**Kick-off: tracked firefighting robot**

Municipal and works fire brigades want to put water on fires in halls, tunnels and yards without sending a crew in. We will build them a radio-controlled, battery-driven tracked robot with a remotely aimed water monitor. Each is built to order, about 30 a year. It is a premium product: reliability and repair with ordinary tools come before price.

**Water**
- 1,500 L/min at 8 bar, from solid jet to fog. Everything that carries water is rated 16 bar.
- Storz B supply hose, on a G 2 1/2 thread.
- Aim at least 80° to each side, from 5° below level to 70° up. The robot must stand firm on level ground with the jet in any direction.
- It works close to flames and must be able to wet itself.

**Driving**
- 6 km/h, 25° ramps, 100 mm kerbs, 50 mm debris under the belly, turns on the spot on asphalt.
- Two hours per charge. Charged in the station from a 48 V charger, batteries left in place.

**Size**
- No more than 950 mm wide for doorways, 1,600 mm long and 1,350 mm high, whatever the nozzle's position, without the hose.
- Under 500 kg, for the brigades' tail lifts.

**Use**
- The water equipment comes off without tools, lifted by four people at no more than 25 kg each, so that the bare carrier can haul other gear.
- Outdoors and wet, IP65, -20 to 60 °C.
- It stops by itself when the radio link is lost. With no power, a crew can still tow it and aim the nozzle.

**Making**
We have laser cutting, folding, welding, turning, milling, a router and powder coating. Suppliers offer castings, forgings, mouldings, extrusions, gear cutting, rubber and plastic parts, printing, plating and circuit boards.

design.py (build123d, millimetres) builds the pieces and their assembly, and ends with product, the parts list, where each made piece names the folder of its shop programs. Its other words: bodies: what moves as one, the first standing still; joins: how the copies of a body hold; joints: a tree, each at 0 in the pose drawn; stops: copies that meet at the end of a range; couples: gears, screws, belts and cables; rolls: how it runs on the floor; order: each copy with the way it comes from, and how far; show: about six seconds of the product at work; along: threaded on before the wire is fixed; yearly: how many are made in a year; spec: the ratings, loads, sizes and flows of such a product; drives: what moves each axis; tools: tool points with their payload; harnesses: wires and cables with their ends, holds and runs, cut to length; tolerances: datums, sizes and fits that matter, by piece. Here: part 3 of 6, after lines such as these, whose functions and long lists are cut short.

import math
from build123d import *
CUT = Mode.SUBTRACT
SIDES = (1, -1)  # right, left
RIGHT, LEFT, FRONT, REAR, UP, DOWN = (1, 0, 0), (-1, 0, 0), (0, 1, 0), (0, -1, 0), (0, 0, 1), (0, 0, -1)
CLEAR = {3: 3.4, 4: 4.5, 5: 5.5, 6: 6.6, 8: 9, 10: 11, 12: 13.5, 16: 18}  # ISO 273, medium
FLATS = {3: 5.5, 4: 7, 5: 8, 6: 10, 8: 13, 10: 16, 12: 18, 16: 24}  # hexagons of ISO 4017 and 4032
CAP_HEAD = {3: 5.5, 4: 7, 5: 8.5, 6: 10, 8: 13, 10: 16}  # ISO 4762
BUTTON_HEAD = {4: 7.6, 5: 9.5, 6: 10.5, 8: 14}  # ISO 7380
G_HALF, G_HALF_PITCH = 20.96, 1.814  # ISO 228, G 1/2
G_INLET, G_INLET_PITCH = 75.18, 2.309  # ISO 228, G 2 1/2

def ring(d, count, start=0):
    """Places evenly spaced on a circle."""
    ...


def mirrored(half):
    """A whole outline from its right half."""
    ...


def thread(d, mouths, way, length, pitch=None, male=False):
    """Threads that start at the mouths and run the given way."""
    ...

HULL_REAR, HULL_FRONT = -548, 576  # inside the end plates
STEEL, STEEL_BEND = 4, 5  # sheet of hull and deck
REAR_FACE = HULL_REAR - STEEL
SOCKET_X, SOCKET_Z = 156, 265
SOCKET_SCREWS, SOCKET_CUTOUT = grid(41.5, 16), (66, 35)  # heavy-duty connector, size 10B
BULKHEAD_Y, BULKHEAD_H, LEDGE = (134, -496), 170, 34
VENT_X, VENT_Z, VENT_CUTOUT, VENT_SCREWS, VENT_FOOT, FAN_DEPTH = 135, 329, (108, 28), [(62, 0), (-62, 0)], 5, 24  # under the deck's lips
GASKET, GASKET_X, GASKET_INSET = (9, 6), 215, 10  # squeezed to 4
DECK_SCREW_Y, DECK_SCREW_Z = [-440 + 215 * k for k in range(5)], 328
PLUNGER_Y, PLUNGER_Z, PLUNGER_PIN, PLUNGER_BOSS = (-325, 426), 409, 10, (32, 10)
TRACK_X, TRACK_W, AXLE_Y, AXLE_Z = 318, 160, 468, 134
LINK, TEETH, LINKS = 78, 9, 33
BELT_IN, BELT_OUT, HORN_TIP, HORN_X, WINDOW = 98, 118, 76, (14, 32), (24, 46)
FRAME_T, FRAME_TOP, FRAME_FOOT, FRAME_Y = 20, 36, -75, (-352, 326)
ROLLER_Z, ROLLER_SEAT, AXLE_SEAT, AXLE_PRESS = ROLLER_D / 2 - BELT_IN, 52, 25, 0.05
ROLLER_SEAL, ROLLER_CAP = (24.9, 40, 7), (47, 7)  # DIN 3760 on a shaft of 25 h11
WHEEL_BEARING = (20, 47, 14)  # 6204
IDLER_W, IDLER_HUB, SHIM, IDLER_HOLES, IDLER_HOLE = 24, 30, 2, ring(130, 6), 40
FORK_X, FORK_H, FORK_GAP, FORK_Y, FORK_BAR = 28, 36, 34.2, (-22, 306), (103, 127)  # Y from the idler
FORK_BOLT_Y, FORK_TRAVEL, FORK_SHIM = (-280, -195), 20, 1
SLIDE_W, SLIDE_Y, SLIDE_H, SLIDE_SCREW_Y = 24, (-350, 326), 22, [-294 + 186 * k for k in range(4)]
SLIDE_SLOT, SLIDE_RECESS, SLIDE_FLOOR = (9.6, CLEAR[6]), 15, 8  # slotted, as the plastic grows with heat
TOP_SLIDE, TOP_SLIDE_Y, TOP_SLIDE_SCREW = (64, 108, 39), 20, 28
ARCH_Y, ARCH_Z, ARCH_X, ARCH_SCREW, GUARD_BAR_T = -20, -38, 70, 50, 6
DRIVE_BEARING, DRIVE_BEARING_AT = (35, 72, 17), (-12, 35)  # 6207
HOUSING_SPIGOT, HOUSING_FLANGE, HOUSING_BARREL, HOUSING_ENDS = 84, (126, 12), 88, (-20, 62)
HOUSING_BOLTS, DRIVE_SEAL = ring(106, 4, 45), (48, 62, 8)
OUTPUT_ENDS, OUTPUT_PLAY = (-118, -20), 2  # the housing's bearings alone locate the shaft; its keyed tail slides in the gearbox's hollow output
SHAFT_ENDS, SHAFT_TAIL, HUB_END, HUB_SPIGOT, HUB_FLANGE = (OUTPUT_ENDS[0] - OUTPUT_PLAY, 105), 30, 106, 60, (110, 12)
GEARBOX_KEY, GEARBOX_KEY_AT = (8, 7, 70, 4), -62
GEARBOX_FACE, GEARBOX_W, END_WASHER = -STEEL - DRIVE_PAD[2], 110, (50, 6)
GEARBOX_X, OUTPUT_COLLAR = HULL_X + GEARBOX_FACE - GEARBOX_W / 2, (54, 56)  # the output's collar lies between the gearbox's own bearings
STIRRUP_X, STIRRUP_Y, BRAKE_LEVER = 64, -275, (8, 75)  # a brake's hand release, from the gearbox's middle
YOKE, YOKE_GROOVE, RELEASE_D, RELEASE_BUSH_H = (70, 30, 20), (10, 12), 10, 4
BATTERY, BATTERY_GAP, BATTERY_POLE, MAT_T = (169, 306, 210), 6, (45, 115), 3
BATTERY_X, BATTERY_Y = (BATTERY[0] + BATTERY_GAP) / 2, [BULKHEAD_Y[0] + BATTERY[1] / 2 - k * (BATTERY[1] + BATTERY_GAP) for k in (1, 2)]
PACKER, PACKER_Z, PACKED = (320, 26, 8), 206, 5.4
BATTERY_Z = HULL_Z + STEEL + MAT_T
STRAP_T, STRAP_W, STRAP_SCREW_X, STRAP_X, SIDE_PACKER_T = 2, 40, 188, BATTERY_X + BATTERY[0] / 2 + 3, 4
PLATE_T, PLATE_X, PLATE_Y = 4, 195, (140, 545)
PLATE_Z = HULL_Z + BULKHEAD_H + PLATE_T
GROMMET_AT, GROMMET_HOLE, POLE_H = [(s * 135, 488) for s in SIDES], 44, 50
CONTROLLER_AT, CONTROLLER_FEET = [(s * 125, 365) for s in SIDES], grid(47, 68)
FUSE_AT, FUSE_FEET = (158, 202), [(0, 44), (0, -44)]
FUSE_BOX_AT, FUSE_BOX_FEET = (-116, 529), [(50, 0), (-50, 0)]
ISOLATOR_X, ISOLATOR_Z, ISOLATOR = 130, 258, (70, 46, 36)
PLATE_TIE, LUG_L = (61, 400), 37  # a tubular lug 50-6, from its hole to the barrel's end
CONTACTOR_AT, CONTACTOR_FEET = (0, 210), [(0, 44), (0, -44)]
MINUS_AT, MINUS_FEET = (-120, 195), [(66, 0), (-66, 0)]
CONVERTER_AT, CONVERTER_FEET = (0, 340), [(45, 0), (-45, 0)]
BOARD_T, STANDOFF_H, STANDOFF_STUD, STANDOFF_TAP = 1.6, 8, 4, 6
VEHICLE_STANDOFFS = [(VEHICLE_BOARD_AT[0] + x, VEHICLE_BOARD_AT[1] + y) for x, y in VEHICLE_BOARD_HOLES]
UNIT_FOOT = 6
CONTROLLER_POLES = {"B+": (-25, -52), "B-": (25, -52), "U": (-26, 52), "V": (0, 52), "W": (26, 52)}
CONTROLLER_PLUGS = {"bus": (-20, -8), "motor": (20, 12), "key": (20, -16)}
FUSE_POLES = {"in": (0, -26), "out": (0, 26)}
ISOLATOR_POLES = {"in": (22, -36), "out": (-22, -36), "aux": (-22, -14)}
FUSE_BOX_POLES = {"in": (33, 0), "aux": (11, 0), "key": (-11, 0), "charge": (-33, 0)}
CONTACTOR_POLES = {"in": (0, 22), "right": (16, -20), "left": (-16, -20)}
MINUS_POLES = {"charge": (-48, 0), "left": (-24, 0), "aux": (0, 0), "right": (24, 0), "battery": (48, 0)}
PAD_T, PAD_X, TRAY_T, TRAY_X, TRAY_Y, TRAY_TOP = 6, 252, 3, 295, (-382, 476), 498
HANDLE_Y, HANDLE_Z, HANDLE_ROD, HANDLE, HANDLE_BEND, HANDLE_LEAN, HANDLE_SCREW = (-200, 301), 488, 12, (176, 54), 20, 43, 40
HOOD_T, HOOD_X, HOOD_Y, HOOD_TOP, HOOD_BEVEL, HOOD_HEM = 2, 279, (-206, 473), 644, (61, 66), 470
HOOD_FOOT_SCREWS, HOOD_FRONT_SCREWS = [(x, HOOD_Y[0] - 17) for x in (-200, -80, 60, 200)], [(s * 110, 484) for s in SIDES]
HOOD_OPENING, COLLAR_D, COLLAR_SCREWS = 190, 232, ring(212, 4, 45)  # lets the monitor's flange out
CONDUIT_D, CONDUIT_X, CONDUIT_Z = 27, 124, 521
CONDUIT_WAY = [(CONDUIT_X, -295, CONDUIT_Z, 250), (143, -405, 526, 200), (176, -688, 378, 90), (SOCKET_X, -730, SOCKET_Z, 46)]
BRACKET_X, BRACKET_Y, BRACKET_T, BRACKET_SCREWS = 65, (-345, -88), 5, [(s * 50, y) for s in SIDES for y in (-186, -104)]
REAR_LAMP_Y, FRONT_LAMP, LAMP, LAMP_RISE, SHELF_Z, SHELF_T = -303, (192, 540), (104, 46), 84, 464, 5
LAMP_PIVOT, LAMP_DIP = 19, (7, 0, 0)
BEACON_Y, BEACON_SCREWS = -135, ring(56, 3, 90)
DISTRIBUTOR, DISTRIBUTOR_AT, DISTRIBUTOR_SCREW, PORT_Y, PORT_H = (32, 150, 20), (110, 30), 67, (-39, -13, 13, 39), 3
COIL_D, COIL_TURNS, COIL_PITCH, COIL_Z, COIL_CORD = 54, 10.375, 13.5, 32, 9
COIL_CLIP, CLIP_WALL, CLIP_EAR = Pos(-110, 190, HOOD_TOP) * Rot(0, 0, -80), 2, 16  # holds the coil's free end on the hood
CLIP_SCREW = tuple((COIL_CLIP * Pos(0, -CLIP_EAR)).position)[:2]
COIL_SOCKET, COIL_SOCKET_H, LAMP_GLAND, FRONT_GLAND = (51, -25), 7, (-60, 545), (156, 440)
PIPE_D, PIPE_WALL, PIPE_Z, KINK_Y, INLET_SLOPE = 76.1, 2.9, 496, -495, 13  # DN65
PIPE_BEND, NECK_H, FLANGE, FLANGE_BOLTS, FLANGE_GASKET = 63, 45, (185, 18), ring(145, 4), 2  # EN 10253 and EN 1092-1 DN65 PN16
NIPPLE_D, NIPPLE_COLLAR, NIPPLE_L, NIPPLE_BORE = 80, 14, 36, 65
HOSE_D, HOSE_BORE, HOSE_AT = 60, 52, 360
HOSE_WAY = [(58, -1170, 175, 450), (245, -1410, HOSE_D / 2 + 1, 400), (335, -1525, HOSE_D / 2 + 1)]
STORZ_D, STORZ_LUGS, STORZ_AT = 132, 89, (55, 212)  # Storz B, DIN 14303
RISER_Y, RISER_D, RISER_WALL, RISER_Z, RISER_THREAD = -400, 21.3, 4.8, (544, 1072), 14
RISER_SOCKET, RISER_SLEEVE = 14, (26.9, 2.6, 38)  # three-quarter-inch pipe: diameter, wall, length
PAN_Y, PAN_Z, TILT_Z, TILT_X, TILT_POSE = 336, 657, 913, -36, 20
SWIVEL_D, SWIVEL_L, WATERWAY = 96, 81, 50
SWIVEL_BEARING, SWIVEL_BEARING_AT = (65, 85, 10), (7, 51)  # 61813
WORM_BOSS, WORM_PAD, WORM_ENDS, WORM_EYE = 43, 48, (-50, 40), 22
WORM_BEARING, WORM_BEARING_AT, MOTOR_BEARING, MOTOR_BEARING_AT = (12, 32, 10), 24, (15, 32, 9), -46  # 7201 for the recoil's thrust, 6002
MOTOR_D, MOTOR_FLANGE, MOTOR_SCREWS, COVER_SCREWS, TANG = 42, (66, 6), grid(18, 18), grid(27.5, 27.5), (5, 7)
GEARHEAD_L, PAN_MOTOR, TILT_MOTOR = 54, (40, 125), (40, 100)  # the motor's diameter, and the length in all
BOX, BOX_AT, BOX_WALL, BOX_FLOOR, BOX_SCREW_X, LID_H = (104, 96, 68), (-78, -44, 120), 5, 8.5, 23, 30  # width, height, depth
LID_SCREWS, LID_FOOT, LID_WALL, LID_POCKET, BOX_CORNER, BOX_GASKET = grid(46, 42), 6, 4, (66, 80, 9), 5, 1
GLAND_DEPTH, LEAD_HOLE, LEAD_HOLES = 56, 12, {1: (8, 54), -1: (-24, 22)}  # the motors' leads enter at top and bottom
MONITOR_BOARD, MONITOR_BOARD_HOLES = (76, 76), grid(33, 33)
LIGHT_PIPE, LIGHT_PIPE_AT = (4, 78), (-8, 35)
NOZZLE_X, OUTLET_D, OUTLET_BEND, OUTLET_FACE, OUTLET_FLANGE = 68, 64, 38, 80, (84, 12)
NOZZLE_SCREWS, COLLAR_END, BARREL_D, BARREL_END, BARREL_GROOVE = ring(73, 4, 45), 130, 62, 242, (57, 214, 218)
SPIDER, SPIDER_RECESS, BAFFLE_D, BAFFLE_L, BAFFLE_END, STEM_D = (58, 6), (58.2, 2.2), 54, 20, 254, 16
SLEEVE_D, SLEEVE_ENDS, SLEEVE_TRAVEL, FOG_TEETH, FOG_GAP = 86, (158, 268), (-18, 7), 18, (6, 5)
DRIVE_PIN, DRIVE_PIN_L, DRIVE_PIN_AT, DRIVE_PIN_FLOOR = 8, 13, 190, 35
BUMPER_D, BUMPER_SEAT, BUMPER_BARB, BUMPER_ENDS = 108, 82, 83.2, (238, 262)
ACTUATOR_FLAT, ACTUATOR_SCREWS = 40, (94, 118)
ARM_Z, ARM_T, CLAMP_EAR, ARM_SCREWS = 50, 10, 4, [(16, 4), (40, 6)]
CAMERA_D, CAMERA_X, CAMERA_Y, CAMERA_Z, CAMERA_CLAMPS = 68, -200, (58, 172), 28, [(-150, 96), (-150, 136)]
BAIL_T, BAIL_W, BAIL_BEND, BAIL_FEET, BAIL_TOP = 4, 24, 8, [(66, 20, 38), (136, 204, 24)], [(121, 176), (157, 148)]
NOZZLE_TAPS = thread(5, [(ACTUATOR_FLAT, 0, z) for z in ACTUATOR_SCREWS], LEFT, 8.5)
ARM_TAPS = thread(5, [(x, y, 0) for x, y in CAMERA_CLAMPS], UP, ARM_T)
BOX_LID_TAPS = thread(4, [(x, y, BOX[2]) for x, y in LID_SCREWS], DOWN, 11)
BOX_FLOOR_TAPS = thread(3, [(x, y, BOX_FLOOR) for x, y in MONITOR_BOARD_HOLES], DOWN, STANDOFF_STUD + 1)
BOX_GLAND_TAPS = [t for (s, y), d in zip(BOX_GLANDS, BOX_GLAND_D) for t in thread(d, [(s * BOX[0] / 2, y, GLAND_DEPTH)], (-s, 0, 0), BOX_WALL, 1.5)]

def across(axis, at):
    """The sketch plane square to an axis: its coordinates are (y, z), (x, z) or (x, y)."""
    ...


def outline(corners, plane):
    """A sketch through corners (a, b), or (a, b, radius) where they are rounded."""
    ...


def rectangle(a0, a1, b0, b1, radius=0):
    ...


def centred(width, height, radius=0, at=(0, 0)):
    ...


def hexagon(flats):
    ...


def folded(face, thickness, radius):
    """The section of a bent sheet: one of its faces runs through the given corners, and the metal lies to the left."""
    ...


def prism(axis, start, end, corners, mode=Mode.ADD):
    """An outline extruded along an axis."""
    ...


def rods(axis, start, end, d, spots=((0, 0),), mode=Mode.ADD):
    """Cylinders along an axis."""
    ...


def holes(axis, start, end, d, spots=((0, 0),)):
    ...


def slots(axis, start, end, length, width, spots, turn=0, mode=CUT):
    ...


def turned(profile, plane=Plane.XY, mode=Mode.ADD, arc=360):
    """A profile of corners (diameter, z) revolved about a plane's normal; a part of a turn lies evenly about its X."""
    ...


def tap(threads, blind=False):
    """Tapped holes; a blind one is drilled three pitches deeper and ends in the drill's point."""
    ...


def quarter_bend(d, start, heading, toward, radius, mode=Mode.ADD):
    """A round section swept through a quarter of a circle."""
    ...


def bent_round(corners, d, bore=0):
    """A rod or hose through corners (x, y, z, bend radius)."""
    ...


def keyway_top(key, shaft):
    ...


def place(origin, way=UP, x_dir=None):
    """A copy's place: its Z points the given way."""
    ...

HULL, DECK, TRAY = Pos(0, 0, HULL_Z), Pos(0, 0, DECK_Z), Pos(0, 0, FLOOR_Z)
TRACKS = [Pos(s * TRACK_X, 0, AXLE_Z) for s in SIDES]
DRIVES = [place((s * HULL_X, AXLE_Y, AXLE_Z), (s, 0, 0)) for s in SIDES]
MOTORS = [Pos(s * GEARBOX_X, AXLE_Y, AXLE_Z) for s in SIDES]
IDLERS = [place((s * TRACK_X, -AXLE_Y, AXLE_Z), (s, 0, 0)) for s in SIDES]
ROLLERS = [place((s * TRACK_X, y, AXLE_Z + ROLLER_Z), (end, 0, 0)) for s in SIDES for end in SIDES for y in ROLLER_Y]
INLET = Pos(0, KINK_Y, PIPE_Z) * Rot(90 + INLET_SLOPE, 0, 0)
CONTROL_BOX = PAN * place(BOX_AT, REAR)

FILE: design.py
def box_pocket():
    """The room in the control box, between the four corner posts."""
    x, y, (post_x, post_y) = BOX[0] / 2 - BOX_WALL, BOX[1] / 2 - BOX_WALL, (v - 14 for v in LID_SCREWS[0])
    return mirrored([(post_x + 6, -y, 9), (x, -post_y - 6, 9), (x, post_y + 6, 9), (post_x + 6, y, 9)])


def make_control_box():
    """It stands on its back, z = 0, with Y up."""
    with BuildPart() as box:
        prism("z", 0, BOX[2], centred(*BOX[:2], BOX_CORNER))
        prism("z", BOX_FLOOR, BOX[2], box_pocket(), CUT)
        holes("z", 0, BOX_FLOOR, CLEAR[5], [(s * BOX_SCREW_X, 0) for s in SIDES])
        for side, at in LEAD_HOLES.items():
            holes("y", 0, side * BOX[1], LEAD_HOLE, [at])
        tap(BOX_GLAND_TAPS)
        tap(BOX_FLOOR_TAPS + BOX_LID_TAPS, blind=True)
    return box.part


def lid_crown(inset=0):
    """The lid's raised part, notched at the left for the screws."""
    left, right, y = inset - BOX[0] / 2, BOX[0] / 2 - 15 - inset, BOX[1] / 2 - 2 - inset
    return [(right, -y, 6), (right, y, 6), (left + 12, y, 3), (left + 12, y - 14, 7), (left + 1, y - 14, 3), (left + 1, 14 - y, 3), (left + 12, 14 - y, 7), (left + 12, -y, 3)]


def make_control_lid():
    with BuildPart() as lid:
        prism("z", 0, LID_FOOT, centred(*BOX[:2], BOX_CORNER))
        prism("z", LID_FOOT, LID_H, lid_crown())
        prism("z", 0, LID_H - LID_WALL, centred(*LID_POCKET), CUT)
        holes("z", 0, LID_FOOT, CLEAR[4], LID_SCREWS)
        holes("z", 0, LID_H, LIGHT_PIPE[0], [LIGHT_PIPE_AT])
    return lid.part


def make_light_pipe():
    """Shows the board's power light on the lid."""
    d, length = LIGHT_PIPE
    with BuildPart() as pipe:
        turned([(0, -length), (d - 1, -length), (d - 1, -LID_WALL - 2), (d + 0.08, -LID_WALL), (d + 0.08, 0), (d + 2, 0), (d + 2, 2, 1.5), (0, 2)])
    return pipe.part


def make_box_gasket():
    with BuildPart() as gasket:
        prism("z", 0, BOX_GASKET, centred(*BOX[:2], BOX_CORNER))
        prism("z", 0, BOX_GASKET, box_pocket(), CUT)
        holes("z", 0, BOX_GASKET, CLEAR[4], LID_SCREWS)
    return gasket.part


def nozzle_profile():
    (floor, a, b), barrel, face = BARREL_GROOVE, BARREL_D - 0.15, OUTLET_FACE
    return [(64.8, face), (OUTLET_FLANGE[0], face), (OUTLET_FLANGE[0], COLLAR_END - 1), (OUTLET_FLANGE[0] - 2, COLLAR_END), (barrel, COLLAR_END), (barrel, a), (floor, a), (floor, b),
            (barrel, b), (barrel, BARREL_END - 2), (barrel - 2, BARREL_END), (WATERWAY + 4, BARREL_END), (WATERWAY, BARREL_END - 2), (WATERWAY, face + SPIDER[1] - 2),
            (SPIDER[0], face + SPIDER[1] - 2), (SPIDER[0], face + 2.4), (SPIDER[0] + 0.8, face + 2), (64.8, face + 2)]


def make_nozzle_body():
    with BuildPart() as body:
        turned(nozzle_profile())
        prism("z", OUTLET_FACE, COLLAR_END, rectangle(ACTUATOR_FLAT, 50, -20, 20), CUT)
        holes("z", OUTLET_FACE, COLLAR_END, CLEAR[5], NOZZLE_SCREWS)
        tap(NOZZLE_TAPS, blind=True)
    return body.part


def make_spider():
    """Holds the baffle, straightens the flow and centres the nozzle on the elbow"""
    d, thick = SPIDER[0] + 0.06, SPIDER[1]
    with BuildPart() as spider:
        turned([(10.2, 0), (d - 1, 0), (d, 0.5), (d, thick - 0.5), (d - 1, thick), (10.2, thick)])
        with BuildSketch() as windows:
            Circle(WATERWAY / 2 - 1)
            Circle(10, mode=CUT)
            with PolarLocations(WATERWAY / 4, 3, 90):
                Rectangle(WATERWAY / 2 + 2, 5, mode=CUT)
            fillet(windows.vertices(), 4.5)
        extrude(amount=thick, mode=CUT)
    return spider.part


def make_baffle_stem():
    a, b = OUTLET_FACE + SPIDER[1] - 2, BAFFLE_END - BAFFLE_L
    stud = [(STEM_D, 0), (7.7, 0), (7.7, 3), (10, 3), (10, BAFFLE_L - 1), (8, BAFFLE_L), (0, BAFFLE_L)]  # M10, with its relief
    with BuildPart() as stem:
        turned([*[(d, a - z) for d, z in reversed(stud)], *[(d, b + z) for d, z in stud]])
    return stem.part


def make_baffle():
    """Spreads the water as a cone of 120 degrees through a gap of 5 mm: 1500 L/min at 8 bar"""
    foot = BAFFLE_END - BAFFLE_L
    with BuildPart() as baffle:
        turned([(10, foot), (STEM_D, foot), (STEM_D, foot + 3), (BAFFLE_D, BAFFLE_END - 6), (BAFFLE_D, BAFFLE_END), (10, BAFFLE_END)])
    return baffle.part


def sleeve_profile():
    (a, b), (seat_a, seat_b) = SLEEVE_ENDS, BUMPER_ENDS
    return [(BARREL_D, a + 3), (BARREL_D + 2, a), (SLEEVE_D - 12, a), (SLEEVE_D, a + 10), (SLEEVE_D, seat_a), (BUMPER_SEAT, seat_a), (BUMPER_SEAT, seat_b), (BUMPER_BARB, seat_b),
            (BUMPER_BARB, seat_b + 1), (BUMPER_SEAT - 2, b), (72, b), (72, b - 6), (BARREL_D, b - 12)]


def make_pattern_sleeve():
    """Forward it gathers the water into a jet; drawn back, its teeth break it into fog."""
    with BuildPart() as sleeve:
        turned(sleeve_profile())
        with BuildSketch(Plane.XY.offset(SLEEVE_ENDS[1])):
            with PolarLocations(BUMPER_SEAT / 2 - 3, FOG_TEETH):
                Rectangle(12, FOG_GAP[0])
        extrude(amount=-FOG_GAP[1], mode=CUT)
        slots("x", DRIVE_PIN_FLOOR, SLEEVE_D, DRIVE_PIN_L, DRIVE_PIN, [(0, DRIVE_PIN_AT)], 90)
    return sleeve.part


def make_bumper():
    (a, b), bore = BUMPER_ENDS, BUMPER_SEAT
    with BuildPart() as bumper:
        turned([(bore, a + 1), (bore + 2, a), (BUMPER_D - 12, a), (BUMPER_D, a + 8), (BUMPER_D, b - 4), (BUMPER_D - 8, b), (bore, b)])
    return bumper.part


def make_camera_arm():
    with BuildPart() as arm:
        prism("z", 0, ARM_T, [(50, -10, 6), (50, 18, 6), (14, 18, 20), (-134, 112, 10), (-134, 150, 6), (-164, 150, 6), (-164, 82, 6), (-146, 82, 10), (2, -10, 20)])
        holes("z", 0, ARM_T, CLEAR[6], ARM_SCREWS)
        tap(ARM_TAPS)
    return arm.part


def make_bail():
    (x0, y0, z0), (x1, y1, z1) = BAIL_FEET
    half, crown, heel = BAIL_W / 2, Vector(0, *BAIL_TOP[1]), Vector(0, y1 - 22, z1)
    down = (heel - crown).normalized()
    a, b = crown + down * 18, heel - down * 22  # between these the leg slants over to the right
    with BuildPart() as bail:
        prism("x", x0 - half, x0 + half, folded([(y0 - 9, z0), (y0 + 20, z0), *BAIL_TOP, (a.Y, a.Z)], BAIL_T, BAIL_BEND))
        leg = Plane(a, x_dir=RIGHT, z_dir=Vector(RIGHT).cross(down))
        extrude(outline([(x0 - half, 0), (x0 + half, 0), (x1 + half, (b - a).length), (x1 - half, (b - a).length)], leg), amount=BAIL_T, dir=leg.z_dir)
        prism("x", x1 - half, x1 + half, folded([(b.Y, b.Z), (heel.Y, heel.Z), (y1 + 9, z1)], BAIL_T, BAIL_BEND))
        for x, y, z in BAIL_FEET:
            holes("z", z, z + BAIL_T, 5.5, [(x, y)])
    return bail.part


# Bought parts

SCREWS = {"Deck screw": ("ISO4762", 8, 25), "Housing screw": ("ISO4762", 10, 45), "Shaft bolt": ("ISO4017", 12, 25), "Sprocket screw": ("ISO4762", 8, 30),
          "Frame bolt": ("ISO4017", 12, 50), "Fork bolt": ("ISO4017", 12, 80), "Jack screw": ("ISO4017", 12, 70), "Slide screw": ("ISO4762", 6, 20),
          "Guard bolt": ("ISO4017", 12, 90), "Arch screw": ("ISO7380", 6, 10), "Strip screw": ("ISO7380", 4, 8), "Socket screw": ("ISO4762", 4, 10),
          "Plate screw": ("ISO7380", 4, 10), "Unit screw": ("ISO4762", 4, 10), "Board screw": ("ISO4762", 3, 6), "Handle screw": ("ISO7380", 5, 10),
          "Floor screw": ("ISO7380", 5, 10), "Hood screw": ("ISO7380", 6, 12), "Clamp screw": ("ISO7380", 6, 10), "Beacon screw": ("ISO4762", 5, 16),
          "Terminal screw": ("ISO7380", 5, 12), "Flange bolt": ("ISO4017", 16, 60), "Motor screw": ("ISO4762", 4, 12), "Cover screw": ("ISO4762", 4, 10),
          "Box screw": ("ISO7380", 5, 16), "Lid screw": ("ISO4762", 4, 16), "Nozzle screw": ("ISO4762", 5, 60), "Actuator screw": ("ISO4762", 5, 12),
          "Arm screw": ("ISO7380", 6, 20), "Camera screw": ("ISO7380", 5, 12), "Bail screw": ("ISO7380", 4, 10), "Strap screw": ("ISO4762", 8, 10),
          "Upright screw": ("ISO7380", 5, 12), "Bracket screw": ("ISO7380", 6, 16), "Vent screw": ("ISO4762", 4, 10), "Retainer screw": ("ISO10642", 5, 12),
          "Hatch screw": ("ISO4762", 4, 10)}
NUTS = {"Fork nut": ("ISO4032", 12, 10.8), "Jack nut": ("ISO4035", 12, 6),
        "Lamp nut": ("ISO7040", 8, 6.8, 9.2), **dict.fromkeys(("Baffle nut", "Yoke stop nut"), ("ISO7040", 10, 8.4, 11.4))}  # thread, hexagon's height, whole height
WASHERS = {"Deck washer": (8.4, 24, 2), **{f"{name} washer": (13, 24, 2.5) for name in ("Guard", "Fork", "Frame")}, "Slide washer": (6.4, 12, 1.6),
           "Idler shim": (20.1, 28, SHIM), "Sealing washer": (5.2, 9, 1)}
MOTOR_BOX_END, MOTOR_LEADS_Z, SOCKET_H, PLUG_END, GLAND_H, CAMERA_GLAND = -100, 72, 28, 106, 22, 16


def hex_body(flats, start, end):
    """A hexagon with chamfered corners."""
    corner = flats / math.cos(math.pi / 6) + 0.2
    edge = (corner - flats) * 0.3
    with BuildPart() as body:
        prism("z", start, end, hexagon(flats))
        turned([(0, start), (flats - 0.2, start), (corner, start + edge), (corner, end - edge), (flats - 0.2, end), (0, end)], mode=Mode.INTERSECT)
    return body.part


def make_screw(standard, d, length):
    with BuildPart() as screw:
        turned([(0, -length), (0.8 * d, -length), (d, 0.1 * d - length), (d, 0), (0, 0)])
        if standard == "ISO4017":
            add(hex_body(FLATS[d], 0, 0.625 * d))
        elif standard == "ISO10642":
            turned([(0, -0.62 * d), (d, -0.62 * d), (2.24 * d, 0), (0, 0)])
            prism("z", -0.38 * d, 0, hexagon(0.6 * d), CUT)
        elif standard == "ISO4762":
            turned([(0, 0), (CAP_HEAD[d], 0), (CAP_HEAD[d], 0.9 * d), (CAP_HEAD[d] - 0.2 * d, d), (0, d)])
            prism("z", 0.45 * d, d, hexagon(0.8 * d), CUT)
        else:
            turned([(0, 0), (BUTTON_HEAD[d], 0), (BUTTON_HEAD[d], 0.12 * d), (0.8 * BUTTON_HEAD[d], 0.38 * d), (0.85 * d, 0.55 * d), (0, 0.55 * d)])
            prism("z", 0.2 * d, d, hexagon(0.62 * d), CUT)
    return screw.part


def make_nut(d, height, whole=0, flats=None):
    with BuildPart() as nut:
        add(hex_body(flats or FLATS[d], 0, height))
        if whole:
            turned([(0, height), (0.94 * FLATS[d], height), (0.8 * FLATS[d], whole), (0, whole)])
        holes("z", 0, whole or height, d)
    return nut.part


def make_weld_nut():
    with BuildPart() as nut:
        add(hex_body(FLATS[6], 0, 6))
        rods("z", 0, 2.5, 18.5)
        holes("z", 0, 6, 6)
    return nut.part


def make_floor_weld_nut():
    with BuildPart() as nut:
        add(hex_body(10, 0, 4))
        rods("z", -0.7, 0, 6.9)
        holes("z", -0.7, 4, 5)
    return nut.part


def make_ring(bore, outside, width):
    """A washer, a gasket, a sleeve or one ring of a bearing."""
    with BuildPart() as plain:
        turned(rectangle(bore, outside, 0, width))
    return plain.part


def make_bearing(bore, outside, width):
    parting = bore + 0.32 * (outside - bore) if bore < 60 else (bore + outside) / 2 + 1
    return make_ring(bore, parting, width), make_ring(parting + 0.1, outside, width)


def make_circlip(inside, outside, thick, lugs, gap=3.6):
    eyes = [(s * (gap / 2 + 2.2), lugs) for s in SIDES]
    with BuildPart() as clip:
        turned(rectangle(inside, outside, 0, thick))
        rods("z", 0, thick, 3.8, eyes)
        holes("z", 0, thick, 2, eyes)
        prism("z", 0, thick, rectangle(-gap / 2, gap / 2, 0, outside), CUT)
    return clip.part


def make_o_ring(bore, cord):
    with BuildPart() as seal:
        Torus((bore + cord) / 2, cord / 2)
    return seal.part


def make_shaft_seal(d, outside, w):
    with BuildPart() as seal:
        turned([(outside, 0), (outside, w), (d, w), (d, w - 1), (d + 3, w - 3), (d, 2), (d, 1), (d + 5, 0), (d + 6, w - 2), (outside - 4, w - 2), (outside - 4, 0)])
    return seal.part


def make_roller_cap():
    d, w = ROLLER_CAP
    with BuildPart() as cap:
        turned([(d - 4, 0), (d - 1, 0), (d, 0.5), (d, w), (0, w), (0, w - 2), (d - 4, w - 2)])
    return cap.part


def make_key(width, height, length, _depth):
    with BuildPart() as key:
        slots("x", 0, height, length, width, [(0, 0)], 90, Mode.ADD)
    return key.part


def make_pin(d, length):
    with BuildPart() as pin:
        turned([(0, 0), (d - 0.4, 0), (d, 0.2), (d, length - 0.2), (d - 0.4, length), (0, length)])
    return pin.part


def make_standoff():
    with BuildPart() as standoff:
        prism("z", 0, STANDOFF_H, hexagon(FLATS[3]))
        rods("z", -STANDOFF_STUD, 0, 3)
        holes("z", STANDOFF_H - STANDOFF_TAP, STANDOFF_H, 3)
    return standoff.part


def make_hand_nut():
    """Set with high-strength thread lock, so that a spanner turns a worm, or the brakes' release rod, both ways when the power fails."""
    with BuildPart() as nut:
        add(hex_body(17, 0, 17))
        holes("z", 0, 15, 10)
    return nut.part


def make_grease_nipple():
    with BuildPart() as nipple:
        turned([(0, -5), (6, -5), (6, 3), (4.5, 4), (4.5, 6), (6.5, 7.5), (4.5, 10), (0, 10)])
        prism("z", 0, 3, hexagon(7))
    return nipple.part


def make_gauge_plug():
    with BuildPart() as plug:
        turned([(0, -7), (10, -7), (10, 0.5), (9, 1), (0, 1)])
        prism("z", -3, 1, hexagon(5), CUT)
    return plug.part

def on_belt(links):
    """The place so many links on from the top of the sprocket; its Z points outward from the axles' line."""
    turn, straight = TEETH / 2, 2 * AXLE_Y / LINK
    half, rest = divmod(links % LINKS, turn + straight)
    return Rot(180 * half, 0, 0) * Pos(0, AXLE_Y - LINK * max(rest - turn, 0), 0) * Rot(-180 * min(rest / turn, 1), 0, 0)


def make_track():
    """Staggered tread blocks outside; a steel core with two guide horns between each pair of windows."""
    edge, (horn_a, horn_b) = TRACK_W / 2, HORN_X
    with BuildPart() as block:
        loft([outline(rectangle(13, edge - 0.5, -28, 28), across("z", BELT_OUT - 5)), outline(rectangle(17, edge - 9, -19, 19), across("z", AXLE_Z))])
    with BuildPart() as horns:
        for s in SIDES:
            loft([outline(rectangle(s * horn_a, s * horn_b, -19, 19), across("z", BELT_IN + 1)), outline(rectangle(s * (horn_a + 2), s * (horn_b - 4), -9, 9), across("z", HORN_TIP))])
    with BuildPart() as track:
        slots("x", -edge, edge, 2 * (AXLE_Y + BELT_OUT), 2 * BELT_OUT, [(0, 0)], mode=Mode.ADD)
        slots("x", -edge, edge, 2 * (AXLE_Y + BELT_IN), 2 * BELT_IN, [(0, 0)])
        with Locations(*[on_belt(k) * Pos(0, 0, BELT_IN + 10) for k in range(LINKS)]):
            Box(*WINDOW, 30, mode=CUT)
        with Locations(*[on_belt(k / 2) * Rot(0, 0, 180 * k) for k in range(2 * LINKS)]):
            add(block.part)
        with Locations(*[on_belt(k + 0.5) for k in range(LINKS)]):
            add(horns.part)
    return track.part


GEARBOX_TAPS = [t for s in SIDES for t in thread(10, [(s * GEARBOX_W / 2, y, z) for y, z in HOUSING_BOLTS], (-s, 0, 0), 24)]


def make_gearbox():
    half = GEARBOX_W / 2
    with BuildPart() as box:
        prism("x", -half, half, [(-83, -60), (62, -60, 25), (62, 60, 25), (-83, 60)])
        holes("x", -half, half, 45.1)
        holes("x", -OUTPUT_COLLAR[1] / 2, OUTPUT_COLLAR[1] / 2, OUTPUT_COLLAR[0] + 1)
        for s in SIDES:
            holes("x", s * half, s * (half - 7), HOUSING_SPIGOT)
        tap(GEARBOX_TAPS)
    return box.part


def make_gearbox_output():
    (collar, width), middle = OUTPUT_COLLAR, sum(OUTPUT_ENDS) / 2
    with BuildPart() as sleeve:
        turned(rectangle(SHAFT_TAIL, 45, *OUTPUT_ENDS))
        turned(rectangle(SHAFT_TAIL, collar, middle - width / 2, middle + width / 2))
        prism("z", *OUTPUT_ENDS, rectangle(0, keyway_top(GEARBOX_KEY, SHAFT_TAIL), -GEARBOX_KEY[0] / 2, GEARBOX_KEY[0] / 2), CUT)
    return sleeve.part


def make_track_motor():
    with BuildPart() as motor:
        rods("y", -253, -83, 112)
        holes("y", -241, -95, 8, ring(112, 20, 9))
        prism("y", -170, MOTOR_BOX_END, rectangle(-30, 30, 42, MOTOR_LEADS_Z + 13, 4))
    return motor.part


STIRRUP_TAPS = thread(BRAKE_LEVER[0], [(-STIRRUP_X, STIRRUP_Y, 0)], RIGHT, 12)


def make_track_brake():
    with BuildPart() as brake:  # with the encoder's cap and the hand release's stirrup
        rods("y", -296, -253, 103)
        rods("y", -312, -296, 60)
        prism("y", STIRRUP_Y - 8, STIRRUP_Y + 8, [(8, 55), (-40, 55, 10), (-STIRRUP_X, 14, 10), (-STIRRUP_X, -14, 10), (-40, -55, 10), (8, -55)])
        tap(STIRRUP_TAPS)
    return brake.part


def make_brake_lever():
    d, length = BRAKE_LEVER
    with BuildPart() as lever:
        turned([(0, -10), (d, -10), (d, 0), (d + 3, 0), (d + 3, 5), (d, 5), (d, length, 2), (0, length)])
    return lever.part


def make_release_bush():
    with BuildPart() as bush:
        add(hex_body(22, 0, RELEASE_BUSH_H))
        rods("z", -16, 0, 16)
        holes("z", -16, RELEASE_BUSH_H, RELEASE_D + 0.1)
    return bush.part


def poles(spots, foot, top, d=6):
    """Terminal posts, each with its stud and nut."""
    rods("z", foot, top, 2.7 * d, spots)
    rods("z", top, top + 11, d, spots)
    for x, y in spots:
        prism("z", top + 3.5, top + 8.5, [(x + a, y + b) for a, b in hexagon(FLATS[d])])


def make_battery():
    with BuildPart() as battery:
        prism("z", 0, BATTERY[2] - 24, centred(BATTERY[0] - 3, BATTERY[1] - 3, 6))
        prism("z", BATTERY[2] - 24, BATTERY[2], centred(*BATTERY[:2], 6))
        fillet(battery.edges().group_by(Axis.Z)[-1], 3)
        poles([(BATTERY_POLE[0], s * BATTERY_POLE[1]) for s in SIDES], BATTERY[2], PLATE_Z + POLE_H - BATTERY_Z)
    return battery.part


def make_terminal_boot():
    """Grips a battery's post, and covers stud and lug"""
    with BuildPart() as boot:
        prism("z", -6, 16, [(-LUG_L, -11), (12, -11, 10), (12, 11, 10), (-LUG_L, 11)])
        prism("z", -1, 14, [(-LUG_L, -9), (10, -9, 8), (10, 9, 8), (-LUG_L, 9)], CUT)
        prism("z", -6, 0, rectangle(-LUG_L, -10, -9, 9), CUT)
        holes("z", -6, 0, 16)
    return boot.part


def unit_case(base, case, height, feet, posts=()):
    """A unit on the electronics plate: foot, case and terminal posts."""
    prism("z", 0, UNIT_FOOT, centred(*base, 4))
    prism("z", UNIT_FOOT, height, centred(*case, 5))
    holes("z", 0, UNIT_FOOT, CLEAR[4], feet)
    if posts:
        poles(list(posts.values()), height, POLE_H)


def make_motor_controller():
    with BuildPart() as unit:
        unit_case((108, 150), (104, 124), POLE_H - 10, CONTROLLER_FEET, CONTROLLER_POLES)
        for at in CONTROLLER_PLUGS.values():
            prism("z", POLE_H - 10, POLE_H - 2, centred(24, 12, 0, at))
            prism("z", POLE_H - 9, POLE_H - 2, centred(20, 8, 0, at), CUT)
    return unit.part


def make_main_fuse():
    with BuildPart() as unit:
        unit_case((34, 100), (34, 76), POLE_H - 10, FUSE_FEET, FUSE_POLES)
    return unit.part


def make_fuse_box():
    with BuildPart() as unit:  # its three blade fuses face the hatch
        unit_case((110, 26), (88, 26), POLE_H - 10, FUSE_BOX_FEET, FUSE_BOX_POLES)
        for x, _ in list(FUSE_BOX_POLES.values())[1:]:
            prism("y", 13, 19, centred(5, 19, 1, (x, 25)))
    return unit.part


ISOLATOR_TAPS = thread(22, [(0, 0, 0)], REAR, 10, 1)


def make_battery_switch():
    w, deep, h = ISOLATOR
    with BuildPart() as switch:
        prism("z", -h / 2, h / 2, rectangle(-w / 2, w / 2, -deep, 0, 4))
        poles(list(ISOLATOR_POLES.values()), h / 2, PLATE_Z + POLE_H - ISOLATOR_Z)
        tap(ISOLATOR_TAPS)
    return switch.part


def make_battery_switch_knob():
    with BuildPart() as knob:  # with an eye for a padlock
        turned([(0, -13), (22, -13), (22, 0), (56, 0), (56, 5, 2), (0, 5)])
        prism("z", 5, 20, centred(12, 50, 5))
        holes("x", -6, 6, 7, [(-16, 13)])
    return knob.part


def make_contactor():
    with BuildPart() as unit:
        unit_case((54, 100), (54, 66), POLE_H - 8, CONTACTOR_FEET, CONTACTOR_POLES)
    return unit.part


def make_minus_bar():
    with BuildPart() as unit:
        unit_case((144, 26), (116, 26), POLE_H - 10, MINUS_FEET, MINUS_POLES)
    return unit.part


def make_converter():
    with BuildPart() as unit:
        unit_case((102, 74), (74, 74), 32, CONVERTER_FEET)
        for x in range(-30, 31, 10):
            prism("y", -37, 37, rectangle(x - 2.5, x + 2.5, 26, 32), CUT)
    return unit.part


def make_grommet():
    with BuildPart() as grommet:
        turned([(38, 2), (50, 2), (50, 0), (GROMMET_HOLE, 0), (GROMMET_HOLE, -PLATE_T), (50, -PLATE_T), (50, -PLATE_T - 2), (38, -PLATE_T - 2)])
    return grommet.part


def make_socket():
    with BuildPart() as socket:
        prism("z", 0, 5, centred(93, 43, 4))
        prism("z", 5, SOCKET_H, centred(73, 43, 6))
        prism("z", -12, 0, centred(SOCKET_CUTOUT[0] - 2, SOCKET_CUTOUT[1] - 2, 3))
        prism("z", SOCKET_H - 12, SOCKET_H, centred(65, 35, 3), CUT)
        holes("z", SOCKET_H - 20, SOCKET_H, 3, [(x, s * 8) for x in range(-20, 21, 10) for s in SIDES])
        holes("z", 0, 5, CLEAR[4], SOCKET_SCREWS)
    return socket.part


def make_socket_lid():
    """Drawn open."""
    with BuildPart() as lid:
        prism("y", 30, 43, rectangle(-37, 37, 42, 90, 7))
        fillet(lid.edges().group_by(Axis.Y)[-1], 4)
        prism("x", -24, 24, [(21.5, 16), (30, 16, 4), (38, 44), (30, 44), (21.5, 27)])
    return lid.part


def make_locking_clip():
    with BuildPart() as lever:
        for s in SIDES:
            prism("x", s * 36.5, s * 39, [(8, 10, 6), (8, 48, 6), (-22, 70), (-32, 70, 4), (-32, 58), (-8, 36), (-8, 10, 6)])
            rods("x", s * 39, s * 41, 8, [(0, 18), (0, 40)])
        rods("x", -36.5, 36.5, 9, [(-27, 64)])
    return lever.part


def conduit_nut(start, end):
    """The end of a conduit fitting: hexagon and compression nut."""
    add(hex_body(32, start, start + 7))
    rods("z", start + 7, end - 16, 29)
    add(hex_body(33, end - 16, end))
    holes("z", end - 12, end, CONDUIT_D)


def make_module_plug():
    with BuildPart() as plug:
        prism("z", SOCKET_H, PLUG_END - 30, centred(73, 43, 6))
        fillet(plug.edges().group_by(Axis.Z)[-1], 5)
        prism("z", SOCKET_H - 11, SOCKET_H, centred(64.8, 34.8, 3))
        conduit_nut(PLUG_END - 30, PLUG_END)
    return plug.part


def make_conduit_gland():
    with BuildPart() as gland:
        rods("z", -9, 0, 25)
        conduit_nut(0, 30)
        holes("z", -9, 30, 19)
    return gland.part


def make_vent(depth):
    """A cowl that opens downward, with labyrinth and filter mat; it reaches so deep into the hull"""
    w, h = VENT_CUTOUT
    with BuildPart() as vent:
        prism("z", 0, VENT_FOOT, centred(w + 28, h + 10, 5))
        prism("z", VENT_FOOT, 14, centred(w + 4, h + 10, 5))
        prism("z", -depth, 0, centred(w - 1, h - 1, 4))
        prism("z", -depth, 12.5, centred(w - 4, h - 4, 3), CUT)
        prism("z", 2, 12.5, rectangle(2 - w / 2, w / 2 - 2, -h, 0), CUT)
        holes("z", 0, VENT_FOOT, CLEAR[4], VENT_SCREWS)
    return vent.part


def make_hull_gasket():
    """A hollow D of sponge rubber: 250 N close it, and the deck weighs 370 N; its hollow is left out"""
    (w, h), rear, front = GASKET, HULL_REAR + GASKET_INSET, HULL_FRONT - GASKET_INSET
    with BuildPart() as gasket:
        for k, mode in ((w / 2, Mode.ADD), (-w / 2, CUT)):
            prism("z", 0, h, rectangle(-GASKET_X - k, GASKET_X + k, rear - k, front + k, 20 + k), mode)
        fillet(gasket.edges().group_by(Axis.Z)[-1], 3)
    return gasket.part


def make_monitor_socket():
    with BuildPart() as socket:
        rods("z", -10, 0, 16)
        add(hex_body(19, 0, COIL_SOCKET_H))
        holes("z", COIL_SOCKET_H - 10, COIL_SOCKET_H, 12)
    return socket.part


def make_spiral_cable():
    """The coil of the monitor's cable, with its plug. A clip holds its end, and its straight tail follows the pan axis in a loop round the pan motor."""
    way = Plane((-COIL_D / 2, 0, COIL_Z), RIGHT, FRONT) * Helix(COIL_PITCH, COIL_PITCH * COIL_TURNS, COIL_D / 2, lefthand=True)
    with BuildPart() as coil:
        with BuildSketch(Plane(way @ 0, z_dir=way % 0)):
            Circle(COIL_CORD / 2)
        sweep(path=way, is_frenet=True)
        turned([(0, COIL_SOCKET_H - 9), (12, COIL_SOCKET_H - 9), (12, COIL_SOCKET_H), (16, COIL_SOCKET_H), (16, 18), (14.5, 18), (14.5, COIL_Z + 10), (0, COIL_Z + 10)])
    return coil.part


def make_cable_clip():
    d = COIL_CORD + 2 * CLIP_WALL
    with BuildPart() as clip:
        rods("x", -7.5, 7.5, d, [(0, d / 2)])
        prism("z", 0, CLIP_WALL, [(-7.5, 0), (-7.5, -CLIP_EAR - 8, 7), (7.5, -CLIP_EAR - 8, 7), (7.5, 0)])
        holes("x", -7.5, 7.5, COIL_CORD, [(0, d / 2)])
        holes("z", 0, CLIP_WALL, CLEAR[6], [(0, -CLIP_EAR)])
    return clip.part


def make_conduit():
    with BuildPart() as conduit:
        bent_round([(CONDUIT_X, HOOD_Y[0] - 18, CONDUIT_Z), *CONDUIT_WAY, (SOCKET_X, REAR_FACE - PLUG_END + 12, SOCKET_Z)], CONDUIT_D, CONDUIT_D - 6)
    return conduit.part


def make_cable_gland(bore, d=12):
    with BuildPart() as gland:
        turned([(0, -8), (d, -8), (d, 6), (d + 3, 6), (d + 3, GLAND_H, 3), (0, GLAND_H)])
        add(hex_body(d + 3.5, 0, 4))
        add(hex_body(d + 3.5, 7, 15))
        holes("z", -8, 6, d - 4.6)
        holes("z", 6, GLAND_H, bore)
    return gland.part


def panel_body(collar):
    """Collar and barrel of a 22 mm panel switch."""
    turned([(0, -13), (22, -13), (22, 0), (29.5, 0), (29.5, collar, 1.2), (0, collar)])


def make_stop_button_body():
    with BuildPart() as body:
        panel_body(11)
    return body.part


def make_stop_button_head():
    with BuildPart() as head:
        turned([(0, 11), (18, 11), (18, 20), (30, 20, 1.5), (30, 39, 9), (0, 39)])
    return head.part


def make_key_switch():
    with BuildPart() as switch:
        panel_body(9)
        rods("z", 9, 18, 20)
        prism("z", 12, 18, centred(2, 10), CUT)
    return switch.part


def make_contact_block():
    """Screws onto a panel switch from behind."""
    with BuildPart() as block:
        rods("z", -19, -STEEL, 29.5)
        prism("z", -40, -19, centred(20, 30, 2))
        holes("z", -14, -STEEL, 22)
    return block.part


def make_receiver():
    with BuildPart() as receiver:
        prism("z", -30, -STEEL, rectangle(-23, 62, -30, 30, 5))
        rods("z", -STEEL, 10, 12)
    return receiver.part


def make_aerial():
    with BuildPart() as aerial:
        turned([(12, 0), (20, 0), (20, 14), (10, 24), (7, 50), (6, 155, 2), (0, 155), (0, 12), (12, 12)])
    return aerial.part


def make_plunger():
    """Its lever turns on a cam and draws the pin back."""
    with BuildPart() as plunger:
        turned([(0, -26), (PLUNGER_PIN - 2, -26), (PLUNGER_PIN, -25), (PLUNGER_PIN, -14), (16, -14), (16, 41, 2), (10, 41), (10, 51, 2), (0, 51)])
        turned([(0, 0), (6, 0), (9, 50, 4), (0, 50)], Plane((0, 0, 46), x_dir=UP, z_dir=RIGHT))
    return plunger.part


def make_lamp_housing():
    """Shines along +Y; its pivot is the origin."""
    (side, depth), middle = LAMP, (0, LAMP_RISE - LAMP_PIVOT)
    with BuildPart() as housing:
        prism("y", 3, depth / 2, centred(side, side, 14, middle))
        prism("y", -depth / 2, 3, centred(side - 8, side - 8, 14, middle))
        for x in range(-35, 36, 10):
            prism("y", -depth / 2, -8, centred(6, side, 0, (x, middle[1])), CUT)  # cooling fins
        prism("y", depth / 2 - 5, depth / 2, centred(side - 14, side - 14, 9, middle), CUT)
        for s in SIDES:  # the bezel's screws
            rods("x", s * side / 2, s * (side / 2 + 1.5), CAP_HEAD[3], [(depth / 4, middle[1] + k * 22) for k in SIDES])
        prism("x", -14, 14, [(-8, -9, 7), (10, -9, 7), (10, 20), (-8, 20)])
    return housing.part


def make_lamp_lens():
    (side, depth), middle = LAMP, LAMP_RISE - LAMP_PIVOT
    with BuildPart() as lens:
        prism("y", depth / 2 - 5, depth / 2 - 1, centred(side - 14, side - 14, 9, (0, middle)))
        with Locations(across("y", depth / 2 - 2.5) * Pos(0, middle)), GridLocations(21, 21, 4, 4):
            Cone(9.5, 3, 3, mode=CUT)  # a reflector for each LED
    return lens.part


def make_lamp_foot():
    with BuildPart() as foot:
        prism("y", -13, 13, folded([(-17, 28), (-17, 0), (17, 0), (17, 28)], 3, 2))
        rods("z", -16, 0, 8)
        for s in SIDES:
            prism("x", s * 17, s * 22, [(y, z + LAMP_PIVOT) for y, z in hexagon(FLATS[8])])
    return foot.part


BEACON_TAPS = thread(5, [(x, y, 0) for x, y in BEACON_SCREWS], UP, 13)


def make_beacon_base():
    with BuildPart() as base:
        turned([(0, 0), (86, 0), (86, 20, 4), (74, 24), (74, 30), (0, 30)])
        tap(BEACON_TAPS)
    return base.part


def make_beacon_lens():
    ribs = [corner for z in range(52, 100, 8) for corner in ((64, z), (62, z + 6))]
    with BuildPart() as lens:
        turned([(0, 30), (78, 30), (78, 44, 3), (64, 47), *ribs, (61, 135, 12), (0, 139)])
    return lens.part


DISTRIBUTOR_TAPS = thread(5, [(0, s * DISTRIBUTOR_SCREW, 0) for s in SIDES], DOWN, 12)


def make_lamp_distributor():
    """Potted, with four M12 sockets that face down"""
    ports, face = [(0, y) for y in PORT_Y], -DISTRIBUTOR[2] - PORT_H
    with BuildPart() as box:
        prism("z", -DISTRIBUTOR[2], 0, centred(*DISTRIBUTOR[:2], 8))
        rods("z", face, 0, 16, ports)
        holes("z", face, face + 1, 12, ports)
        tap(DISTRIBUTOR_TAPS)
    return box.part


def make_pipe_elbow():
    with BuildPart() as elbow:
        for d, mode in ((PIPE_D, Mode.ADD), (PIPE_D - 2 * PIPE_WALL, CUT)):
            quarter_bend(d, (0, -PIPE_BEND, 0), FRONT, UP, PIPE_BEND, mode)
    return elbow.part


def make_pipe_flange():
    bore, back = PIPE_D - 2 * PIPE_WALL, NECK_H - FLANGE[1]
    with BuildPart() as flange:
        turned([(bore, 0), (PIPE_D, 0), (PIPE_D, 10), (92, back), (FLANGE[0], back), (FLANGE[0], NECK_H), (bore, NECK_H)])
        holes("z", back, NECK_H, CLEAR[16], FLANGE_BOLTS)
    return flange.part


def make_flange_gasket():
    with BuildPart() as gasket:  # full face
        turned(rectangle(77, FLANGE[0], 0, FLANGE_GASKET))
        holes("z", 0, FLANGE_GASKET, CLEAR[16], FLANGE_BOLTS)
    return gasket.part


def make_riser_outlet():
    floor = RISER_Z[0] - PIPE_Z
    with BuildPart() as outlet:
        turned([(15, 30), (29, 30), (29, floor + RISER_SOCKET), (RISER_D, floor + RISER_SOCKET), (RISER_D, floor), (15, floor)])
        holes("y", -20, 20, PIPE_D)
    return outlet.part


def make_sprinkler():
    with BuildPart() as sprinkler:
        turned([(0, -12), (G_HALF, -12), (G_HALF, 0), (24, 0), (24, 7), (31, 8), (31, 25), (20, 27), (20, 36), (0, 36)])
        prism("z", 9, 24, rectangle(0, 30, -4, 4, 2))  # the wing of its tap
        holes("z", -12, 34, 8)
        for axis in "xy":
            holes(axis, -12, 12, 4, [(0, 31)])
    return sprinkler.part


def make_sprinkler_plate():
    with BuildPart() as plate:
        turned([(0, 36), (32, 36), (32, 38), (22, 41), (0, 41)])
    return plate.part


def storz_face(plane):
    """One Storz face: two claws, and the race with two windows that takes the other half's claws."""
    with BuildPart() as claws:
        turned([(78, -12), (STORZ_LUGS, -12), (STORZ_LUGS, 5), (99, 5), (99, 10), (78, 10)])
        prism("z", -12, 10, centred(120, 22), Mode.INTERSECT)
    with BuildPart() as race:
        turned(rectangle(77, 101, -11, 0))
        extrude(outline(centred(120, 25), Plane.XY.rotated((0, 0, 45))), amount=-11, mode=Mode.INTERSECT)
        turned([(77, 0), (STORZ_LUGS + 1, 0), (STORZ_LUGS + 1, -5), (101, -5), (101, -11), (77, -11)])
    with Locations(plane):
        add(race.part, mode=CUT)
        add(claws.part)


def spanner_ribs(d, start, end):
    with BuildSketch(Plane.XY.offset(start)) as ribs:
        with PolarLocations(d / 2 + 2, 4):
            RectangleRounded(14, 8, 2)
    extrude(ribs.sketch, amount=end - start)


def make_inlet_coupling():
    face = STORZ_AT[0]
    with BuildPart() as coupling:
        turned([(G_INLET, 19), (90, 19), (92, face - 15), (STORZ_D, face - 14, 4), (STORZ_D, face, 2), (NIPPLE_BORE, face), (NIPPLE_BORE, NIPPLE_L), (G_INLET, NIPPLE_L)])
        spanner_ribs(90, 22, face - 13)
        storz_face(Plane.XY.offset(face))
    return coupling.part


def make_swivel_piece():
    a, b = STORZ_AT
    with BuildPart() as piece:
        turned([(NIPPLE_BORE, a), (STORZ_D, a, 2), (STORZ_D, a + 15, 4), (104, a + 18), (102, a + 46, 2), (92, a + 47), (92, a + 58), (88, a + 60), (88, b - 42), (96, b - 40),
                (98, b - 17), (STORZ_D, b - 15, 4), (STORZ_D, b, 2), (NIPPLE_BORE, b)])
        spanner_ribs(104, a + 14, a + 42)
        spanner_ribs(98, b - 38, b - 14)
        storz_face(Plane((0, 0, a), x_dir=FRONT, z_dir=DOWN))
        storz_face(Plane.XY.offset(b))
    return piece.part


def make_hose_coupling():
    a = STORZ_AT[1]
    with BuildPart() as coupling:
        turned([(NIPPLE_BORE, a), (STORZ_D, a, 2), (STORZ_D, a + 16, 4), (100, a + 16), (100, a + 40), (114, a + 40, 2), (114, a + 58, 4), (90, a + 60), (88, a + 96, 3),
                (HOSE_BORE, a + 96), (HOSE_BORE, a + 60)])
        spanner_ribs(86, a + 58, a + 90)
        storz_face(Plane((0, 0, a), x_dir=FRONT, z_dir=DOWN))
    return coupling.part


def make_hose_lock_ring():
    a = STORZ_AT[1]
    with BuildPart() as lock:
        turned(rectangle(100, 112, a + 16, a + 40))
        spanner_ribs(111, a + 17, a + 39)
    return lock.part


def make_hose_sleeve():
    a = STORZ_AT[1] + 96
    with BuildPart() as sleeve:
        turned([(HOSE_BORE, a), (76, a), (70, HOSE_AT, 3), (HOSE_BORE, HOSE_AT)])
    return sleeve.part


def make_hose():
    """The supply hose as far as the floor."""
    with BuildPart() as hose:
        bent_round([tuple((INLET * Pos(0, 0, HOSE_AT)).position), (*(INLET * Pos(0, 0, HOSE_AT + 75)).position, 250), *HOSE_WAY], HOSE_D, HOSE_BORE)
    return hose.part


MOTOR_TAPS = thread(4, [(x, y, -MOTOR_FLANGE[1]) for x, y in COVER_SCREWS], UP, MOTOR_FLANGE[1])
MOTOR_SPIGOT = MOTOR_BEARING_AT - WORM_ENDS[0]


def make_gear_motor(d, length, brake=None):
    (side, thick), spigot = MOTOR_FLANGE, MOTOR_SPIGOT - 0.2
    with BuildPart() as motor:
        prism("z", -thick, 0, centred(side, side, 5))
        turned([(0, -length), (d, -length, 2), (d, -GEARHEAD_L), (MOTOR_D, -GEARHEAD_L), (MOTOR_D, 0), (31.95, 0), (31.95, spigot), (26, spigot), (26, 0), (0, 0)])
        if brake:
            rods("z", -length - brake[1], -length, brake[0])
        holes("z", -12, 0, 10.1)
        holes("z", -thick, 0, CLEAR[4], MOTOR_SCREWS)
        tap(MOTOR_TAPS)
    return motor.part


def make_gear_motor_shaft():
    with BuildPart() as shaft:
        rods("z", -12, MOTOR_SPIGOT + TANG[1] - 0.5, 10)
        for s in SIDES:
            prism("z", MOTOR_SPIGOT - 1, 20, rectangle(-6, 6, s * (TANG[0] - 0.15) / 2, s * 6), CUT)
    return shaft.part


def make_angle_sensor(neck, top):
    with BuildPart() as sensor:
        turned([(8.2, -12), (16, -12), (16, 0), (30, 0), (30, neck), (50, neck + 2), (50, top - 9), (48, top - 8), (50, top - 7), (50, top, 3), (0, top), (0, 5), (8.2, 5)])
    return sensor.part


ACTUATOR_TAPS = thread(4, [(BAIL_FEET[1][0] - NOZZLE_X, *BAIL_FEET[1][1:])], DOWN, 8)


def make_actuator():
    """Foot, slideway, motor, screw tube and gear head, about the nozzle's axis."""
    (x, y, z), (back, ahead) = ACTUATOR_TAPS[0]["from"], (DRIVE_PIN_AT + t for t in SLEEVE_TRAVEL)
    with BuildPart() as actuator:
        prism("y", 214, 256, rectangle(58, 112, -50, 12, 10))
        fillet(actuator.edges().group_by(Axis.Y)[-1], 6)
        prism("y", 84, 140, rectangle(ACTUATOR_FLAT, ACTUATOR_FLAT + 5, -11, 11))
        prism("y", 134, 216, rectangle(ACTUATOR_FLAT + 4, 66, -36, 14, 4))
        rods("y", 164, 216, 44, [(78, -2)])
        rods("y", 154, 164, 26, [(78, -2)])
        rods("y", 156, 216, 40, [(54, -48)])
        rods("y", 146, 156, 24, [(54, -48)])
        prism("y", 204, 214, [(46, 20, 8), (104, 20, 18), (104, -50, 18), (60, -74, 16), (30, -62, 12), (46, -24)])
        rods("y", 186, 192, 47, [(78, -2)])
        for head in ((97, -30), (80, -54), (54, 16.5)):  # the gear cover's screws
            rods("y", 201, 204, CAP_HEAD[3], [head])
            prism("y", 201, 203, [(head[0] + u, head[1] + v) for u, v in hexagon(2.5)], CUT)
        rods("z", 0, z, 18, [(x, y)])
        prism("x", ACTUATOR_FLAT, 50, rectangle(back - 7.5, ahead + 7.5, -DRIVE_PIN / 2 - 0.2, DRIVE_PIN / 2 + 0.2), CUT)
        prism("x", 49.95, 58.05, rectangle(back - 8, ahead + 8, -7.05, 7.05), CUT)
        holes("x", ACTUATOR_FLAT, ACTUATOR_FLAT + 5, CLEAR[5], [(at, 0) for at in ACTUATOR_SCREWS])
        tap(ACTUATOR_TAPS)
    return actuator.part


def make_actuator_slider():
    with BuildPart() as slider:
        prism("x", 50, 58, centred(16, 14))
        slots("x", DRIVE_PIN_FLOOR + 0.5, 50, DRIVE_PIN_L - 0.2, DRIVE_PIN - 0.2, [(0, 0)], mode=Mode.ADD)
    return slider.part


def make_camera():
    length = CAMERA_Y[1] - CAMERA_Y[0]
    with BuildPart() as camera:
        turned([(0, 0), (CAMERA_D, 0, 3), (CAMERA_D, length, 2), (54, length), (54, length - 6), (0, length - 6)])
        holes("z", 0, 3, 5, ring(50, 3, -90))
    return camera.part


def make_camera_gland():
    with BuildPart() as gland:
        turned([(0, 0), (21, 0), (21, -16, 5), (0, -16)])
        rods("x", -18, 0, 11, [(0, -9)])
    return gland.part


def make_camera_clamp():
    ear, screw = ARM_Z - CLAMP_EAR - CAMERA_Z, CAMERA_CLAMPS[0][0] - CAMERA_X
    with BuildPart() as clamp:
        rods("y", -11, 11, CAMERA_D + 7)
        prism("z", ear, ear + CLAMP_EAR, [(20, -11), (screw + 11, -11, 8), (screw + 11, 11, 8), (20, 11)])
        holes("y", -11, 11, CAMERA_D + 4)
        holes("z", ear, ear + CLAMP_EAR, CLEAR[5], [(screw, 0)])
    return clamp.part


def on_side(points, x, outward=1):
    """Places on both tracks, right first: x outward from a track's middle, points (y, z) from the axles' line."""
    return [place((s * (TRACK_X + x), y, AXLE_Z + z), (s * outward, 0, 0)) for s in SIDES for y, z in points]


def on_walls(points, x, outward=1):
    """Places on the robot's two sides, right first."""
    return [place((s * x, y, z), (s * outward, 0, 0)) for s in SIDES for y, z in points]


def each(places, piece):
    return [where * piece for where in places]


def along(frames, *lengths):
    return [frame * Pos(0, 0, z) for frame in frames for z in lengths]


if __name__ == "__main__":
    screw = {name: make_screw(*size) for name, size in SCREWS.items()}
    nut = {name: make_nut(*size[1:]) for name, size in NUTS.items()}
    washer = {name: make_ring(*size) for name, size in WASHERS.items()}
    wheel_bearing, drive_bearing, swivel_bearing, worm_bearing, motor_bearing = (make_bearing(*size) for size in (WHEEL_BEARING, DRIVE_BEARING, SWIVEL_BEARING, WORM_BEARING, MOTOR_BEARING))
    socket, gear_motor_shaft, lock_nut = make_socket(), make_gear_motor_shaft(), make_nut(16, 3, flats=19)
    flip, about = Rot(180, 0, 0), Rot(0, 0, 180)
    shafts = [place(d.position, (s, 0, 0), UP) for d, s in zip(DRIVES, SIDES)]
    shaft_ends = [shaft * end for shaft in shafts for end in (Pos(0, 0, HUB_END), Pos(0, 0, SHAFT_ENDS[0]) * flip)]
    brakes = [motor * Rot(0, 90 - 90 * s, 0) for motor, s in zip(MOTORS, SIDES)]
    anchors = [HULL * place((s * STRAP_SCREW_X, y, STEEL), UP, FRONT) for y in BATTERY_Y for s in SIDES]
    wheel_bearings = along(ROLLERS, ROLLER_SEAT) + along(IDLERS, SHIM / 2, -IDLER_HUB / 2)
    fork_outside, fork_inside = (on_side([(y, 0) for y in FORK_BOLT_Y], s * FORK_X, s) for s in SIDES)
    deck_screws, plungers = [(y, DECK_SCREW_Z) for y in DECK_SCREW_Y], [(y, PLUNGER_Z) for y in PLUNGER_Y]
    slide_screws = [t * p for t in TRACKS for p in [*[Pos(0, y, FRAME_FOOT - SLIDE_FLOOR) * flip for y in SLIDE_SCREW_Y], *[Pos(0, TOP_SLIDE_Y + s * TOP_SLIDE_SCREW, FRAME_TOP + SLIDE_FLOOR) for s in SIDES]]]
    standoffs = [*[Pos(x, y, PLATE_Z) for x, y in VEHICLE_STANDOFFS], *[CONTROL_BOX * Pos(x, y, BOX_FLOOR) for x, y in MONITOR_BOARD_HOLES]]
    handles = [Pos(s * (TRAY_X - TRAY_T - HANDLE_ROD / 2), y, HANDLE_Z) * Rot(0, 0, 90 - 90 * s) for s in SIDES for y in HANDLE_Y]
    arches = [Pos(s * (TRACK_X + ARCH_X), ARCH_Y, AXLE_Z + ARCH_Z) * Rot(0, 0, 90 - 90 * s) for s in SIDES]
    hood_screws = [*[place((x, TRAY_Y[1], z), FRONT) for x, z in HOOD_FRONT_SCREWS], *[Pos(x, PAN_Y + y, HOOD_TOP + HOOD_T) for x, y in COLLAR_SCREWS],
                   Pos(*CLIP_SCREW, HOOD_TOP + CLIP_WALL)]
    bracket_screws = [Pos(x, y, HOOD_TOP + BRACKET_T) for x, y in BRACKET_SCREWS]
    hood_nuts = along(hood_screws[:2], -TRAY_T - HOOD_T) + along(hood_screws[2:], -2 * HOOD_T) + along(bracket_screws, -BRACKET_T - HOOD_T)

    packers = [*[place((0, y, PACKER_Z), way) for y, way in zip(BULKHEAD_Y, (REAR, FRONT))], *[place((0, y, BATTERY_Z + BATTERY[2] + PACKED), DOWN) for y in BATTERY_Y]]
    lids = BATTERY_Z + BATTERY[2] - 14
    spacers = [*[place((0, y, lids), RIGHT) for y in BATTERY_Y], *[place((s * BATTERY_X, sum(BATTERY_Y) / 2, lids), FRONT) for s in SIDES]]
